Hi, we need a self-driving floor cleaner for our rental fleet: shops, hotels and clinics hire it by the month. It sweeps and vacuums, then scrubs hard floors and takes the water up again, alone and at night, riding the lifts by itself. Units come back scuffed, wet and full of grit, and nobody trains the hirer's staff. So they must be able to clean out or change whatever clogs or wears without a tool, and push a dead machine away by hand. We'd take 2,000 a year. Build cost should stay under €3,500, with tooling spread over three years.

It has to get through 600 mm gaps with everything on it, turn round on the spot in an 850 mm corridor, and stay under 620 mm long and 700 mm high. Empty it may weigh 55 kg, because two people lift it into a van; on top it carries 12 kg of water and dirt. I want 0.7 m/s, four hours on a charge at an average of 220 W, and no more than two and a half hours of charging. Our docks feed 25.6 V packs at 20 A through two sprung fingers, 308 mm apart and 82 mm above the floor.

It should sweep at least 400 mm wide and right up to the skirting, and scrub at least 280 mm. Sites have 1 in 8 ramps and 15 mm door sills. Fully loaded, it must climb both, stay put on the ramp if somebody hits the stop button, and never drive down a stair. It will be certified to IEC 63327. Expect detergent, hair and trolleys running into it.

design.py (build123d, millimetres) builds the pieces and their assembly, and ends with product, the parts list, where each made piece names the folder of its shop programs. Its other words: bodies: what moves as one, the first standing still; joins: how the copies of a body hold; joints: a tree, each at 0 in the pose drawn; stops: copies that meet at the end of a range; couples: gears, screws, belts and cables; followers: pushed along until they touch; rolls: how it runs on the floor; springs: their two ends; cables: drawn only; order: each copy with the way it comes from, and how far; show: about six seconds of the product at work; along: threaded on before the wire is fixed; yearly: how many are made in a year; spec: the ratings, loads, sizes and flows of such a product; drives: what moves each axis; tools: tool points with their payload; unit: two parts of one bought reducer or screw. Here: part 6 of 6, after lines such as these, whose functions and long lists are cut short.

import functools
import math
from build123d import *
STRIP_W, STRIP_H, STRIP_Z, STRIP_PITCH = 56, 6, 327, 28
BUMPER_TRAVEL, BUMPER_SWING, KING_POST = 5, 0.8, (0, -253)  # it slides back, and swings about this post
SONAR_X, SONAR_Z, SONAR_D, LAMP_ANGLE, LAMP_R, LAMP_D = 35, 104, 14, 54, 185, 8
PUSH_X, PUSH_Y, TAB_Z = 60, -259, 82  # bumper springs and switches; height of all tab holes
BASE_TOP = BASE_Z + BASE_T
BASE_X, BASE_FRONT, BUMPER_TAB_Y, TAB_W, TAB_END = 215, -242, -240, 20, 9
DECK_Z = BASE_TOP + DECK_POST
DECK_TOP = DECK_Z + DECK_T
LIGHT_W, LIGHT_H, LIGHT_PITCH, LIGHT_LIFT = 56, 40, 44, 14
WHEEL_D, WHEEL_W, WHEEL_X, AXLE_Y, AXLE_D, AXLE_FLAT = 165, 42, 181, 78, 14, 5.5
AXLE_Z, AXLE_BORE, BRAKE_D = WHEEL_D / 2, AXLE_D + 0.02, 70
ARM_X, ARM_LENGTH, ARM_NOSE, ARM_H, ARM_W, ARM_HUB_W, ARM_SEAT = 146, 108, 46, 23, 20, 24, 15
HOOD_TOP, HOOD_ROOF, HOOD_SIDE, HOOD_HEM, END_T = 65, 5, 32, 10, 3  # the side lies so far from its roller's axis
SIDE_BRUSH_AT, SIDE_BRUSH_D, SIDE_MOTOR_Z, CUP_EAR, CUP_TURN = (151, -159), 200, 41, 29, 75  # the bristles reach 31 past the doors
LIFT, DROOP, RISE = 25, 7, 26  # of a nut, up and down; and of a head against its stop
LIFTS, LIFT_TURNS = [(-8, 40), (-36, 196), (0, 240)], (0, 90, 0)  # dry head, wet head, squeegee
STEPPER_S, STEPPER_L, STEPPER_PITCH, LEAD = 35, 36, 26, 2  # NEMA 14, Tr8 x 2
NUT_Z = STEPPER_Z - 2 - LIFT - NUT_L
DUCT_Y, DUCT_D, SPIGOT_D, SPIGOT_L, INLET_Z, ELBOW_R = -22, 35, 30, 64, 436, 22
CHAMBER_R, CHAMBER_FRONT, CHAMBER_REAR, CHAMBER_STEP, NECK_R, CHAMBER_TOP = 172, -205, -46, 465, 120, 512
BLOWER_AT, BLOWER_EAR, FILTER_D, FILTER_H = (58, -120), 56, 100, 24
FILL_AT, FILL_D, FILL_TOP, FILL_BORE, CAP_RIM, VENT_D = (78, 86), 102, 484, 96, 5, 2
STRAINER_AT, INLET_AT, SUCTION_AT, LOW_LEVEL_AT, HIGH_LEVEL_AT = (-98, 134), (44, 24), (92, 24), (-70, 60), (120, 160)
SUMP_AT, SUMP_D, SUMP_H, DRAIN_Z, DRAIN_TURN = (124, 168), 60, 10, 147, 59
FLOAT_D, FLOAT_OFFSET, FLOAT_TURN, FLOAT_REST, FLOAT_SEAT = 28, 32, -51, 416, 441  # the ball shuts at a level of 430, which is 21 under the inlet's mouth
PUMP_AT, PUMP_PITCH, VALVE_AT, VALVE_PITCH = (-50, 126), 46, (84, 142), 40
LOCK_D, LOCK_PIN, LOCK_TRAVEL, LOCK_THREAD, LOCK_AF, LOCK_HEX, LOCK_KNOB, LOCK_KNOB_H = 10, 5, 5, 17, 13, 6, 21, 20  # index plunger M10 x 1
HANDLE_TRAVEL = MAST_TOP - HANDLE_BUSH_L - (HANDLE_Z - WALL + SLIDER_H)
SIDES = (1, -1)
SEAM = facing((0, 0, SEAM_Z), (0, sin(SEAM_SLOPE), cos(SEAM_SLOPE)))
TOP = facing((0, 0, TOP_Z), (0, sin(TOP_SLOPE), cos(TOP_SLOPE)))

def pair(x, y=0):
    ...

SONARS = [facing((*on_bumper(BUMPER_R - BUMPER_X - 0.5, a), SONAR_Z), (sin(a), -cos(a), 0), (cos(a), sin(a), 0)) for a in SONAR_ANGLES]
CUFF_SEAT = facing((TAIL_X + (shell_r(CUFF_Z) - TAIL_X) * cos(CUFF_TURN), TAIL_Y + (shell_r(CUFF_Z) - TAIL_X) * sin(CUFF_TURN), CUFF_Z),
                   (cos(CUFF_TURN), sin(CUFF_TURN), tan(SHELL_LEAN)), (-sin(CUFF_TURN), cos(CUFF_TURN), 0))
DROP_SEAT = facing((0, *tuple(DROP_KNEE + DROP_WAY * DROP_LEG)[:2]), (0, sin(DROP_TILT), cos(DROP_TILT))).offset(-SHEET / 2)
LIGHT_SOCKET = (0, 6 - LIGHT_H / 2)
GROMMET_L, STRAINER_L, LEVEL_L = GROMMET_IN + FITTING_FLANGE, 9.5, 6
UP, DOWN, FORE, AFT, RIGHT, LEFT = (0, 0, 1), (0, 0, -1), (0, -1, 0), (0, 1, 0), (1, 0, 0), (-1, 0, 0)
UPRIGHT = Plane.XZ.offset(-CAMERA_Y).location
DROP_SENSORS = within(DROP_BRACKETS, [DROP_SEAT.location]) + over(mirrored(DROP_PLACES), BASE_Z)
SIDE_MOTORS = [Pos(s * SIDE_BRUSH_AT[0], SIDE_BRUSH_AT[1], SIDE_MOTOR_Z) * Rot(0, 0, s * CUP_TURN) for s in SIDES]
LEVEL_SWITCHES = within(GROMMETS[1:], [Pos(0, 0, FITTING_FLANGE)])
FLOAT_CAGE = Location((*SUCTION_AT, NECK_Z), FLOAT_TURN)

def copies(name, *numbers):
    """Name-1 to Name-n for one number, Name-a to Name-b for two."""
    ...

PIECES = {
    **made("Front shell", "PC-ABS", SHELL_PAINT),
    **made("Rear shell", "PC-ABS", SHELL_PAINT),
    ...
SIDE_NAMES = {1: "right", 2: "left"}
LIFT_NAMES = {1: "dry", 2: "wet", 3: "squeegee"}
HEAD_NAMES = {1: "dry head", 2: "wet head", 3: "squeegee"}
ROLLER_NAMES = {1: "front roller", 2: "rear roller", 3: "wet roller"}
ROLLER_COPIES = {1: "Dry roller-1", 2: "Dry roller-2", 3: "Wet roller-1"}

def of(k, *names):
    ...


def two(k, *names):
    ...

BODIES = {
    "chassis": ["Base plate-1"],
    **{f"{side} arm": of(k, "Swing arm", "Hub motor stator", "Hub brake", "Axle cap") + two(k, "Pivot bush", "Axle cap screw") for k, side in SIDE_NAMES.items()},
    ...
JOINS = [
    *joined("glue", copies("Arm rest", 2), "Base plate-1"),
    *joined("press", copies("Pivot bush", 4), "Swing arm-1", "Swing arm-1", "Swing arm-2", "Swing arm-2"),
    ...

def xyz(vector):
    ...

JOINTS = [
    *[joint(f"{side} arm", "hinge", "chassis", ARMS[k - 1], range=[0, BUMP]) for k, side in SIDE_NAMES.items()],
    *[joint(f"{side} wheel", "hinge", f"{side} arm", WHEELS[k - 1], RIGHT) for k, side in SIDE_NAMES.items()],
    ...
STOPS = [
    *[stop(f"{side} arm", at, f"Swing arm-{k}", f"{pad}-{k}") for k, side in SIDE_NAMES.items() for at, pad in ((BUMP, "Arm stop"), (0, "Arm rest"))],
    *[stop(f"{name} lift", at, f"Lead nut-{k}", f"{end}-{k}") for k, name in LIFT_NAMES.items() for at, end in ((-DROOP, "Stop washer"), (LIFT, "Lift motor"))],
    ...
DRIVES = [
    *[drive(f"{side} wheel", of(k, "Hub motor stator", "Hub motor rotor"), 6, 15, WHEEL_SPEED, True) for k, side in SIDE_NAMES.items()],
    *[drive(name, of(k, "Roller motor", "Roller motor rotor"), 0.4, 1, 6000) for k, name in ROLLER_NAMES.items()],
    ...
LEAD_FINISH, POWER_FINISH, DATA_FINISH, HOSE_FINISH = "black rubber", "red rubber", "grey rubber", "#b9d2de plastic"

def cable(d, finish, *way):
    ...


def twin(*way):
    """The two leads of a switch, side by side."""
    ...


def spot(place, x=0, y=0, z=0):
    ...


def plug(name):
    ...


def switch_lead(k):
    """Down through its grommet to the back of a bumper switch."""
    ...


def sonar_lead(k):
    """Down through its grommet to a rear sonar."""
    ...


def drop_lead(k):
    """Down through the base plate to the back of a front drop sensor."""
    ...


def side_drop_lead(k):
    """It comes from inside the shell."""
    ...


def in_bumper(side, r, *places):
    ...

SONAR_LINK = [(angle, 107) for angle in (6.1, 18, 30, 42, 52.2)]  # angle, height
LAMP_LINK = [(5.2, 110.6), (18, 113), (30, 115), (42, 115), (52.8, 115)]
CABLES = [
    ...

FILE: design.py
    *twin(plug("waste level"), (0, -126, 281), (0, -136, 291), (-20, -136, 311), (-20, -12, 311), (6, 14, 311), (6, 14, 475), (6, 88, 475), (10, 110, 457), (40, 150, 457), (76, 160, 457),
          *[spot(LEVEL_SWITCHES[1], x, 0, LEVEL_L + z) for x, z in ((-14, 13), (0, 13), (0, 0))]),  # waste level
    cable(3, LEAD_FINISH, plug("pump"), (0, -135, 282), (-24, -135, 306), (-24, -13, 306), (-2, 9, 306), (8, 9, 296), (8, 9, 124), (8, 103, 124), (16, 111, 124), (16, 126, 124),
          (PUMP_AT[0] + 50, PUMP_AT[1], BASE_TOP + 20)),  # pump
    cable(3, LEAD_FINISH, plug("water valve"), (0, -144, 296), (-20, -144, 296), (-20, -2, 296), (12, -2, 296), (12, -2, 188), (12, 18, 168), (84, 90, 168), (84, 142, 168),
          (*VALVE_AT, BASE_TOP + 48)),  # water valve
    cable(3, LEAD_FINISH, plug("light"), (0, -171, 292), (0, -226, 292), spot(UPRIGHT, 0, STRIP_Z + LIGHT_SOCKET[1] - 3, LIGHT_LIFT - 1.6)),  # light
    cable(3, LEAD_FINISH, plug("right side brush"), (0, -153, 286), (18, -171, 286), (122, -171, 286), (*SIDE_BRUSH_AT, 286), spot(SIDE_MOTORS[0], z=60)),  # right side brush
    *twin(plug("right bumper switch"), (0, -180, 287), (0, -216, 287), (60, -216, 227), (60, -205, 217), *switch_lead(0)),  # right bumper switch
    cable(3, DATA_FINISH, plug("right front drop"), (-9, -170, 288), (-9, -202, 288), (88, -204, 192), *drop_lead(0)),  # right front drop sensor
    cable(3, DATA_FINISH, plug("right side drop"), (-9, -124, 280), (-9, -112, 292), (1, -102, 292), (9, -102, 284), (9, -102, 262), (159, -102, 262), (160, -102, 136),
          *side_drop_lead(0)),  # right side drop sensor
    cable(3, DATA_FINISH, plug("right rear drop"), (-9, -84, 284), (3, -96, 284), (15, -96, 272), (15, -48, 272), (125, -48, 272), (125, -48, 138), (125, 152, 138),
          (125, 152, 118), (187, 214, 118), (201, 214, 118), DROP_SENSORS[4].position),  # right rear drop sensor
    cable(3, DATA_FINISH, plug("right rear sonar"), (-9, -104, 288), (-9, -74, 288), (33, -32, 288), (33, -32, 136), (59, -6, 136), (59, 228, 136), (97, 229, 136), *sonar_lead(0)),  # right rear sonar
    cable(3, LEAD_FINISH, plug("left side brush"), (0, -162, 294), (-SIDE_BRUSH_AT[0], SIDE_BRUSH_AT[1], 294), spot(SIDE_MOTORS[1], z=60)),  # left side brush
    *twin(plug("left bumper switch"), (-9, -190, 287), (-23, -204, 287), (-51, -204, 287), (-51, -204, 129), (-60, -205, 119), *switch_lead(1)),  # left bumper switch
    cable(3, DATA_FINISH, plug("left front drop"), (-9, -180, 278), (-23, -180, 292), (-45, -202, 292), (-88, -204, 248), *drop_lead(1)),  # left front drop sensor
    cable(3, DATA_FINISH, plug("left side drop"), (-9, -134, 288), (-155, -134, 288), (-155, -134, 172), (-156, -102, 140), *side_drop_lead(1)),  # left side drop sensor
    cable(3, DATA_FINISH, plug("left rear drop"), (-9, -94, 280), (-21, -94, 292), (-21, -72, 292), (-63, -72, 292), (-87, -48, 292), (-117, -48, 262), (-131, -48, 262),
          (-131, -48, 166), (-125, 135, 166), (-149, 159, 166), (-149, 230, 166), (-149, 230, 116), (-177, 230, 116), (-185, 230, 124), (-201, 214, 124), DROP_SENSORS[5].position),  # left rear drop sensor
    cable(3, DATA_FINISH, plug("left rear sonar"), (-9, -114, 284), (-69, -114, 284), (-69, -40, 284), (-117, -40, 236), (-117, -48, 228), (-117, -48, 162), (-117, 175, 162),
          (-97, 229, 162), *sonar_lead(1)),  # left rear sonar
    cable(4, DATA_FINISH, "bumper", *in_bumper(1, LAMP_R + 1, *SONAR_LINK)),  # right sonars
    cable(4, DATA_FINISH, "bumper", *in_bumper(-1, LAMP_R + 1, *SONAR_LINK)),  # left sonars
    cable(4, DATA_FINISH, "bumper", *in_bumper(1, 190, (2.9, 108.5)), *in_bumper(-1, 190, (2.9, 108.5))),  # front sonars
    cable(3, LEAD_FINISH, "bumper", *in_bumper(1, LAMP_R + 1, *LAMP_LINK)),  # right lamp
    cable(3, LEAD_FINISH, "bumper", *in_bumper(-1, LAMP_R + 1, *LAMP_LINK)),  # left lamp
]


def put(names, way=None, travel=40, **more):
    return {"put": [names] if isinstance(names, str) else names, **({"from": xyz(way), "travel": travel} if way else {}), **more}


def lead(names, *moves):
    """In several straight moves, listed from its place outward."""
    return put(names, path=[xyz(move) for move in moves])


def by_hand(names, at, first):
    """In through the waste tank's opening, across to at, and then along z onto its seat."""
    return lead(names, (0, 0, first), (FILL_AT[0] - at[0], FILL_AT[1] - at[1], 0), (0, 0, FILL_TOP - DECK_TOP + 20))


def group(name, *steps):
    return {"group": name, "steps": list(steps)}


def back(way):
    return -Vector(way)


def arm_steps(k, side, out):
    return [group(f"{side} arm", put(f"Swing arm-{k}"), put(f"Pivot bush-{2 * k - 1}", RIGHT, 15), put(f"Pivot bush-{2 * k}", LEFT, 15),
                  put(of(k, "Hub motor stator", "Hub brake", "Brake lever", "Hub motor rotor", "Tyre"), out, 30), put(f"Axle cap-{k}", DOWN, 10), put(two(k, "Axle cap screw"), DOWN, 24)),
            put(f"Wheel spring-{k}", DOWN, 120), put(f"@{side} arm", DOWN, 170), put(f"Pivot pin-{k}", out, 50), put(f"Pivot clip-{k}", DOWN, 30)]


def side_brush_steps(k, side):
    return [group(f"{side} side brush", put(f"Side brush cup-{k}"), put(of(k, "Side motor", "Side motor shaft"), UP, 90), put(copies("Side motor screw", 2 * k - 1, 2 * k), DOWN, 12)),
            put(f"@{side} side brush", DOWN, 30), put([f"Cup screw-{k}", f"Cup screw-{k + 2}"], DOWN, 12)]


def stub_steps(k):
    """A roller's two stubs: one is pinned, the other gets its O-ring, and each its bearing."""
    return [group(f"drive stub {k}", put(f"Drive stub-{k}"), put(f"Drive pin-{k}", AFT, 25), put(of(k, "Bearing inner ring", "Bearing outer ring"), LEFT, 30)),
            group(f"idle stub {k}", put(f"Idle stub-{k}"), put(f"Stub ring-{k}", LEFT, 15), put(of(k + 3, "Bearing inner ring", "Bearing outer ring"), RIGHT, 15))]


def belt_steps(k):
    return [put(f"Roller pulley-{k}", LEFT, 20), put(f"Pulley set screw-{k}", DOWN, 20), put(of(k, "Roller motor", "Roller motor rotor"), RIGHT, 20),
            put(copies("Roller motor screw", 4 * k - 3, 4 * k), LEFT, 12), put(f"Motor pulley-{k}", LEFT, 15), put(f"Motor set screw-{k}", UP, 10),
            put(f"Belt-{k}", in_place="wound"),  # an endless belt, slipped over the pulleys while the motor is slack
            put(f"Belt case-{k}", LEFT, 20), put(f"Guard screw-{k}", LEFT, 18)]


def head_steps(k, kind, rollers, *more):
    """A head without its rollers, and the cover that carries them."""
    name, lips = HEAD_NAMES[k], [[put(f"End lip-{n}", way, 10)] * (kind == "Dry") for n, way in ((1, RIGHT), (2, LEFT))]
    return [*[step for n in rollers for step in stub_steps(n)],
            group(f"{name} drive", put(f"{kind} drive plate-1"), *lips[0], *[put(f"@drive stub {n}", RIGHT, 30) for n in rollers]),
            group(f"{name} rollers", put(f"{kind} end cover-1"), *lips[1], *[step for n in rollers for step in (put(f"@idle stub {n}", LEFT, 15), put(ROLLER_COPIES[n], LEFT, 35))]),
            group(name, put(f"{kind} hood-1"), put(f"@{name} drive", LEFT, 40),
                  put(copies("End plate screw", 3 * k - 2, 3 * k), LEFT, 16), *[step for n in rollers for step in belt_steps(n)],
                  put(two(k, "Guide rod"), UP, 10), put(two(k, "Head rod screw"), DOWN, 60), *more)]


def lift_steps(k):
    name = LIFT_NAMES[k]
    return [group(f"{name} hanger", put(f"Hanger-{k}"), put(two(k, "Hanger insert"), DOWN, 10), put(f"Lead nut-{k}", DOWN, 50)),
            group(f"{name} lift", put(of(k, "Lift motor", "Lead screw")), put(f"@{name} hanger", DOWN, 20), put(f"Stop washer-{k}", DOWN, 35), put(f"Stop washer screw-{k}", DOWN, 40))]


LID_UP = TOP.z_dir
ROLLERS_OUT = [(30, 0, 0), (0, -90.5, 0), (330, 0, 0)]  # off the drive stubs, forward into the debris box's empty bay, and out under the right door
ORDER = [
    put("Base plate-1"),
    put(copies("Castor stud", 4), UP, 20),
    put(copies("Arm rest", 2), DOWN, 10),
    put(copies("Cable grommet", 5) + copies("Lead grommet", 2), UP, 10),
    put("Mast bracket-1", UP, 10), put(copies("Bracket foot screw", 2), UP, 12), put("Handle mast-1", UP, 60), put(copies("Bracket leg screw", 2), AFT, 20),
    put(copies("Linear bush", 4) + copies("Squeegee guide", 2), UP, 20), put(copies("Bush screw", 9, 12), UP, 12),
    put(copies("Home switch", 3), UP, 50), put(copies("Switch nut", 2), UP, 45), put("Switch nut-3", DOWN, 45), put("Duct wiper-1", UP, 10),
    *[put(of(k, "Bumper switch", "Switch plunger"), AFT, 25) for k in SIDE_NAMES], put(copies("Bumper spring", 2), FORE, 25),
    put(copies("Drop bracket", 2), DOWN, 10), put(copies("Drop bracket screw", 4), DOWN, 10),
    put(copies("Drop sensor", 2), back(DROP_SEAT.z_dir), 10), put(copies("Drop sensor screw", 4), back(DROP_SEAT.z_dir), 12),
    put(copies("Drop sensor", 3, 6), DOWN, 10), put(copies("Drop sensor screw", 5, 12), DOWN, 12),
    put(["Water pump-1", "Water valve-1"], UP, 10), put(copies("Pump screw", 4), UP, 12),
    group("wet blower", put(["Wet blower-1", "Wet impeller-1"]), put("Pipe elbow-2", AFT, 20)), put("@wet blower", UP, 20), put(copies("Wet blower screw", 2), UP, 12),
    put(of(1, "Castor plate", "Castor fork", "Castor wheel"), DOWN, 16), put(copies("Castor nut", 4), DOWN, 12),
    put(copies("Arm fork", 2), DOWN, 10), put(copies("Fork screw", 6), DOWN, 14),
    *[step for k, out in ((1, RIGHT), (2, LEFT)) for step in (put(f"Tail wheel-{k}", out, 10), put(f"Tail wheel screw-{k}", out, 26), put(f"Tail wheel nut-{k}", back(out), 10))],

    group("bumper", put("Bumper-1"), *[put(f"Sonar-{k + 1}", place.z_dir, 18) for k, place in enumerate(SONARS)], put(copies("Marker lamp", 2), UP, 14)),
    put("@bumper", UP, 100), put(copies("Guide washer", 3) + copies("End post washer", 2), DOWN, 100), put(copies("Guide screw", 5), DOWN, 100), put("Bumper lip-1", DOWN, 30),
    put("Lidar-1", UP, 30), put(copies("Lidar screw", 2), UP, 12),
    put("Battery-1", UP, 40),
    group("bridge", put("Battery bridge-1"), put(copies("Clinch nut", 4), LEFT, 10), put(copies("Clinch nut", 5, 8), RIGHT, 10),
          put(copies("Clinch nut", 9, 11) + copies("Board standoff", 4), DOWN, 12), put("Control board-1", UP, 10), put(copies("Board screw", 4), UP, 10), put(copies("Floor post", 3), UP, 10)),
    put("@bridge", UP, 160), put(copies("Battery screw", 4), UP, 14),
    put("Computer-1", RIGHT, 10), put(copies("Case screw", 4), RIGHT, 10), put("Wheel driver-1", LEFT, 10), put(copies("Case screw", 5, 8), LEFT, 10),

    put(copies("Deck post", 6) + copies("Shell post", 2), UP, 10), put(copies("Deck post screw", 6), DOWN, 20),
    *[step for k in LIFT_NAMES for step in lift_steps(k)],
    group("deck", put("Tank deck-1"), put(copies("Spring spigot", 2), DOWN, 10), put(copies("Spigot screw", 2), UP, 16),
          put(copies("Arm stop post", 2), DOWN, 10), put(copies("Arm stop screw", 2), UP, 16), *[put(of(k, "Arm stop stud", "Arm stop"), DOWN, 14) for k in SIDE_NAMES],
          *[put(f"@{name} lift", DOWN, 10) for name in LIFT_NAMES.values()], put(copies("Lift motor screw", 12), UP, 14)),
    put("@deck", UP, 360), put(copies("Deck screw", 6), UP, 16),
    put("Mast bracket-2", AFT, 10), put(copies("Bracket foot screw", 3, 4), UP, 12), put(copies("Bracket leg screw", 3, 4), AFT, 20),

    *head_steps(1, "Dry", (1, 2), put("Dust spigot-1", UP, 10), put("Rear lip-1", RIGHT, 220), put(of(1, "Cover detent", "Cover detent ball"), UP, 12), put("Detent nut-2", UP, 10)),
    *head_steps(2, "Wet", (3,), put("Drip bar-1", RIGHT, 350), put("Drip elbow-1", RIGHT, 12)),
    group("carrier", put("Squeegee carrier-1"), put("Squeegee outlet-1", UP, 10), put(copies("Rod spacer", 2) + ["Riser-1"], UP, 10), put(two(3, "Guide rod"), UP, 12), put(copies("Squeegee rod screw", 2), DOWN, 45)),
    put(copies("Head spring", 3), DOWN, 45), *[put(name, DOWN, 150) for name in ("@dry head", "@wet head", "@carrier")], put(copies("Hanger screw", 4) + copies("Riser screw", 2), DOWN, 70),
    put(copies("Bush screw", 8), UP, 12),
    *arm_steps(1, "right", RIGHT), *arm_steps(2, "left", LEFT),
    *side_brush_steps(1, "right"), *side_brush_steps(2, "left"),
    put("Dust duct-1", UP, 80),
    group("handle", put("Handle tube-1"), put("Tube insert-1", DOWN, 20), put("Tube insert-2", UP, 20), put("Handle slider-1", DOWN, 20), put("Handle screw-1", DOWN, 16)),
    put("@handle", UP, 300), put("Handle bush-1", UP, 80), put("Handle switch-1", AFT, 10), put("Switch nut-4", AFT, 32),

    group("clean tank", put("Clean tank-1"), put(copies("Tank grommet", 2), DOWN, 12), put(["Strainer-1", "Level switch-1"], DOWN, 35)),
    group("waste tank", put("Waste tank-1"), put("Tank grommet-3", SEAM.z_dir, 12), put("Level switch-2", SEAM.z_dir, 35),
          *[by_hand(f"{name}-{k}", at, 20) for k, at in enumerate((INLET_AT, SUCTION_AT), 1) for name in ("Bulkhead seal", "Pipe bulkhead")], put(copies("Bulkhead nut", 2), DOWN, 12),
          put("Bulkhead seal-3", DOWN, 10), put("Drain elbow-1", DOWN, 20), by_hand("Bulkhead nut-3", SUMP_AT, 40),
          by_hand(["Float cage-1", "Float ball-1"], tuple(spot(FLOAT_CAGE, FLOAT_OFFSET / 2)), -3), by_hand("Inlet elbow-1", INLET_AT, -3), put(copies("Dome screw", 2), UP, 14),
          put(copies("Standpipe", 2), DOWN, 300), put("Pipe elbow-1", DOWN, 20)),
    put("@clean tank", UP, 400), put("@waste tank", UP, 400),
    put("Tank clamp-1", UP, 80), put(copies("Clamp screw", 2), FORE, 10), put("Spill tray-1", UP, 50), put(copies("Tank cap", 2), UP, 14),

    group("chamber floor", put("Chamber floor-1"), put(copies("Clinch nut", 12, 21), DOWN, 10), put(copies("Clinch nut", 22, 23), UP, 10),
          put(copies("Light standoff", 2), AFT, 20), put("Light board-1", FORE, 10), put(copies("Light screw", 2), FORE, 10),
          put("Depth camera-1", FORE, 10), put(copies("Depth camera screw", 2), AFT, 12), put(["Dust blower-1", "Dust impeller-1"], DOWN, 14), put(copies("Dust blower screw", 2), DOWN, 12)),
    put("@chamber floor", UP, 110), put(copies("Floor screw", 3), UP, 12), put("Chamber gasket-1", UP, 10),
    group("dust chamber", put("Dust chamber-1"), put("Dust elbow-1", AFT, 20)),
    put("@dust chamber", UP, 130), put(copies("Chamber washer", 10), UP, 10), put(copies("Chamber screw", 10), UP, 14),
    lead("Filter-1", (0, 0, 12), (-BLOWER_AT[0], 8, 0), (0, 0, 200)),
    put("Dust bag-1", in_place="opened"),  # it goes through the mouth folded
    group("chamber cover", put("Chamber cover-1"), put("Cover seal-1", DOWN, 12)), put("@chamber cover", UP, 16),

    group("lid", put("Lid-1"), put("Screen-1", back(LID_UP), 16), put(copies("Screen screw", 4), back(LID_UP), 14), put(["Stop button-1", "Stop head-1"], LID_UP, 50), put("Stop button nut-1", back(LID_UP), 45),
          put("Pod camera-1", UP, 10), put("Pod frame-1", UP, 50), put(copies("Pod screw", 4), DOWN, 10), *[put(of(k, "Fixed leaf", "Moving leaf", "Hinge pin"), LID_UP, 10) for k in SIDE_NAMES],
          put(copies("Hinge screw", 4), LID_UP, 20), put(copies("Hinge nut", 4), back(LID_UP), 12)),
    group("front shell", put("Front shell-1"), put(["Window-1", "Light lens-1"], AFT, 12)),
    group("rear shell", put("Rear shell-1"), put("Cuff clip-1", CUFF_SEAT.z_dir, 10), put(copies("Cuff clip screw", 2), back(CUFF_SEAT.z_dir), 12)),
    group("hood", put("Shoulder-1"), put("@lid", LID_UP, 50), put(copies("Hinge screw", 5, 8), LID_UP, 20), put(copies("Hinge nut", 5, 8), back(LID_UP), 12),
          put("@rear shell", back(SEAM.z_dir), 20), put(copies("Shoulder screw", 5, 10), back(SEAM.z_dir), 16), put("@front shell", back(SEAM.z_dir), 20), put(copies("Shoulder screw", 4), back(SEAM.z_dir), 16)),
    put("@hood", UP, 460), put(copies("Shell screw", 6), UP, 12), put(["Drain cuff-1", "Drain cap-1"], CUFF_SEAT.y_dir, 50),
    put("Lock spacer-1", AFT, 20), put(["Handle lock-1", "Lock pin-1"], AFT, 30),
    put("Handle grip-1", UP, 25), put("Handle screw-2", UP, 16),
    group("skirt", put("Rear skirt-1"), put(["Main switch-1", *copies("Sonar", 5, 6)], AFT, 22), put(copies("Charging contact", 2), AFT, 10), put(copies("Contact stud", 4), AFT, 22),
          *[put(copies(name, count), FORE, 18) for name, count in (("Contact sleeve", 4), ("Contact washer", 4), ("Lug seat nut", 2))],
          *[put(of(k, "Lug", "Lug sleeve"), FORE, 18) for k in SIDE_NAMES], put(copies("Contact nut", 4), FORE, 18)),
    put("@skirt", AFT, 70), put(copies("Skirt screw", 2), AFT, 16),

    put("Right door-1", RIGHT, 40), put(copies("Door screw", 2), RIGHT, 16), put("Left door-1", LEFT, 40), put(copies("Door screw", 3, 4), LEFT, 16),
    group("wing strip", put("Wing strip-1"), put("Wing stud-1", LEFT, 10), put("Wing stud-2", RIGHT, 10), put("Front blade-1", in_place="wound"),  # the blade is wrapped round the wings
          put("Blade nut-9", RIGHT, 10), put("Blade nut-10", LEFT, 10)),
    group("squeegee", put("Squeegee body-1"), put(copies("Blade stud", 4), AFT, 10.5), put(copies("Blade stud", 5, 8), FORE, 10.5), put(copies("Squeegee stud", 2), DOWN, 40),
          put("@wing strip", FORE, 10), put("Rear blade-1", AFT, 10), put("Blade strip-1", AFT, 10), put(copies("Blade nut", 4), FORE, 10), put(copies("Blade nut", 5, 8), AFT, 10),
          *[step for k, out in ((1, RIGHT), (2, LEFT)) for step in (put(f"Squeegee plug-{k}", out, 10), put(f"Gauge washer-{k}", out, 10), put(f"Gauge wheel-{k}", out, 10), put(f"Gauge screw-{k}", out, 22))]),
    group("debris box", put("Debris box-1"), put("Box flap-1", AFT, 10)),
    # These go in last, on the standing robot and without a tool, as they do for cleaning; then the dry rollers bend the right side brush's tufts aside
    lead("@dry head rollers", *ROLLERS_OUT), put("@wet head rollers", RIGHT, 400), lead("End cover screw-1", (20, 0, 0), (0, -15, -25), (120, 0, 0)),
    put("@squeegee", AFT, 100), put(copies("Squeegee nut", 2), UP, 12),
    put("@debris box", RIGHT, 340),
    put(of(1, "Detent", "Detent ball"), FORE, 12), put("Detent nut-1", FORE, 16),  # it is set against the box
    put(copies("Side brush", 2), DOWN, 20), put(copies("Side brush screw", 2), DOWN, 12),
]


def sweep_turns(turns):
    """Dry rollers and side brushes after so many turns of the side brushes."""
    return {"front roller": -720 * turns, "rear roller": 720 * turns, "right side brush": -360 * turns, "left side brush": 360 * turns}


product = {
    "name": "Self-driving floor cleaner",
    "yearly": 2000,
    "pieces": PIECES,
    "bodies": BODIES,
    "joins": JOINS,
    "joints": JOINTS,
    "stops": STOPS,
    "couples": [*[{"follows": f"{name} rotor", "drive": name, "between": of(k, "Motor pulley", "Roller pulley"), "belt": f"Belt-{k}"} for k, name in ROLLER_NAMES.items()],
                *[{"follows": f"{name} lead screw", "drive": f"{name} lift", "ratio": -360 / LEAD, "between": of(k, "Lead screw", "Lead nut"), "unit": True} for k, name in LIFT_NAMES.items()]],
    "followers": [*[{"joint": name + ".slide" * (k == 3), "between": of(k, "Hanger", "Lead nut"), "toward": -1} for k, name in HEAD_NAMES.items()],
                  *[{"joint": f"{side} plunger", "between": [f"Switch plunger-{k}", "Bumper-1"], "toward": -1} for k, side in SIDE_NAMES.items()],
                  {"joint": "box detent", "between": ["Detent ball-1", "Debris box-1"], "toward": -1}],
    "springs": [*[{"copy": f"Head spring-{k}", "from": [f"{LIFT_NAMES[k]} nut", [*LIFTS[k - 1], NUT_Z]], "to": [name, [*LIFTS[k - 1], HOOD_TOP]]} for k, name in HEAD_NAMES.items()],
                *[{"copy": f"Wheel spring-{k + 1}", "from": ["chassis", [x, y, DECK_Z]], "to": [f"{SIDE_NAMES[k + 1]} arm", [x, y, AXLE_Z + ARM_SEAT]]} for k, (x, y) in enumerate(pair(ARM_X, AXLE_Y))],
                *[{"copy": f"Bumper spring-{k + 1}", "from": ["chassis", [s * PUSH_X, BUMPER_TAB_Y, TAB_Z]], "to": ["bumper", [s * PUSH_X, PUSH_Y, TAB_Z]]} for k, s in enumerate(SIDES)]],
    "drives": DRIVES,
    "rolls": {"along": list(FORE), "wheels": [["right wheel", "Tyre-1"], ["left wheel", "Tyre-2"], ["castor wheel", "Castor wheel-1"]]},
    "tools": [{"on": "Tank deck-1", "at": [0, 100, DECK_TOP], "payload_kg": 12}],
    "cables": CABLES,
    "order": ORDER,
    "show": [
        {"move": {"dry lift": LIFT, "wet lift": LIFT, "squeegee lift": LIFT}, "seconds": 0.6},
        {"move": {"roll": 100, "dry lift": 0}, "seconds": 0.6},
        {"move": {"roll": 400, **sweep_turns(2), "dust impeller": 3600}, "seconds": 1.4, "steady": True},
        {"move": {"dry lift": LIFT, "wet lift": 0, "squeegee lift": 0}, "seconds": 0.6},
        {"move": {"roll": 700, "wet roller": -1440, "wet impeller": 3600}, "seconds": 1.4, "steady": True},
        {"move": {"bumper.slide": BUMPER_TRAVEL}, "seconds": 0.2},
        {"move": {"bumper.slide": 0, "roll": 610, "dry lift": 0}, "seconds": 0.5},
        {"move": {"lid": -70}, "seconds": 0.7},
        {"move": {"lid": 0}, "seconds": 0.5},
        {"move": {"handle lock": LOCK_TRAVEL}, "seconds": 0.2},
        {"move": {"handle": HANDLE_TRAVEL}, "seconds": 0.7},
        {"move": {"handle lock": 0}, "seconds": 0.2},
    ],
    # The body is 440 wide, and the side brushes reach past it
    "spec": {"size": [540, 2 * SIDE_BRUSH_AT[0] + SIDE_BRUSH_D, 617], "grams": 48000, "volts": 25.6, "watts": 220, "run_hours": 4,
             "flows": [{"of": "air", "bar": 0.1, "in": [0, DUCT_Y, HOOD_TOP + 5], "out": [0, CHAMBER_REAR - 8, INLET_Z], "bore": 28}]},
}
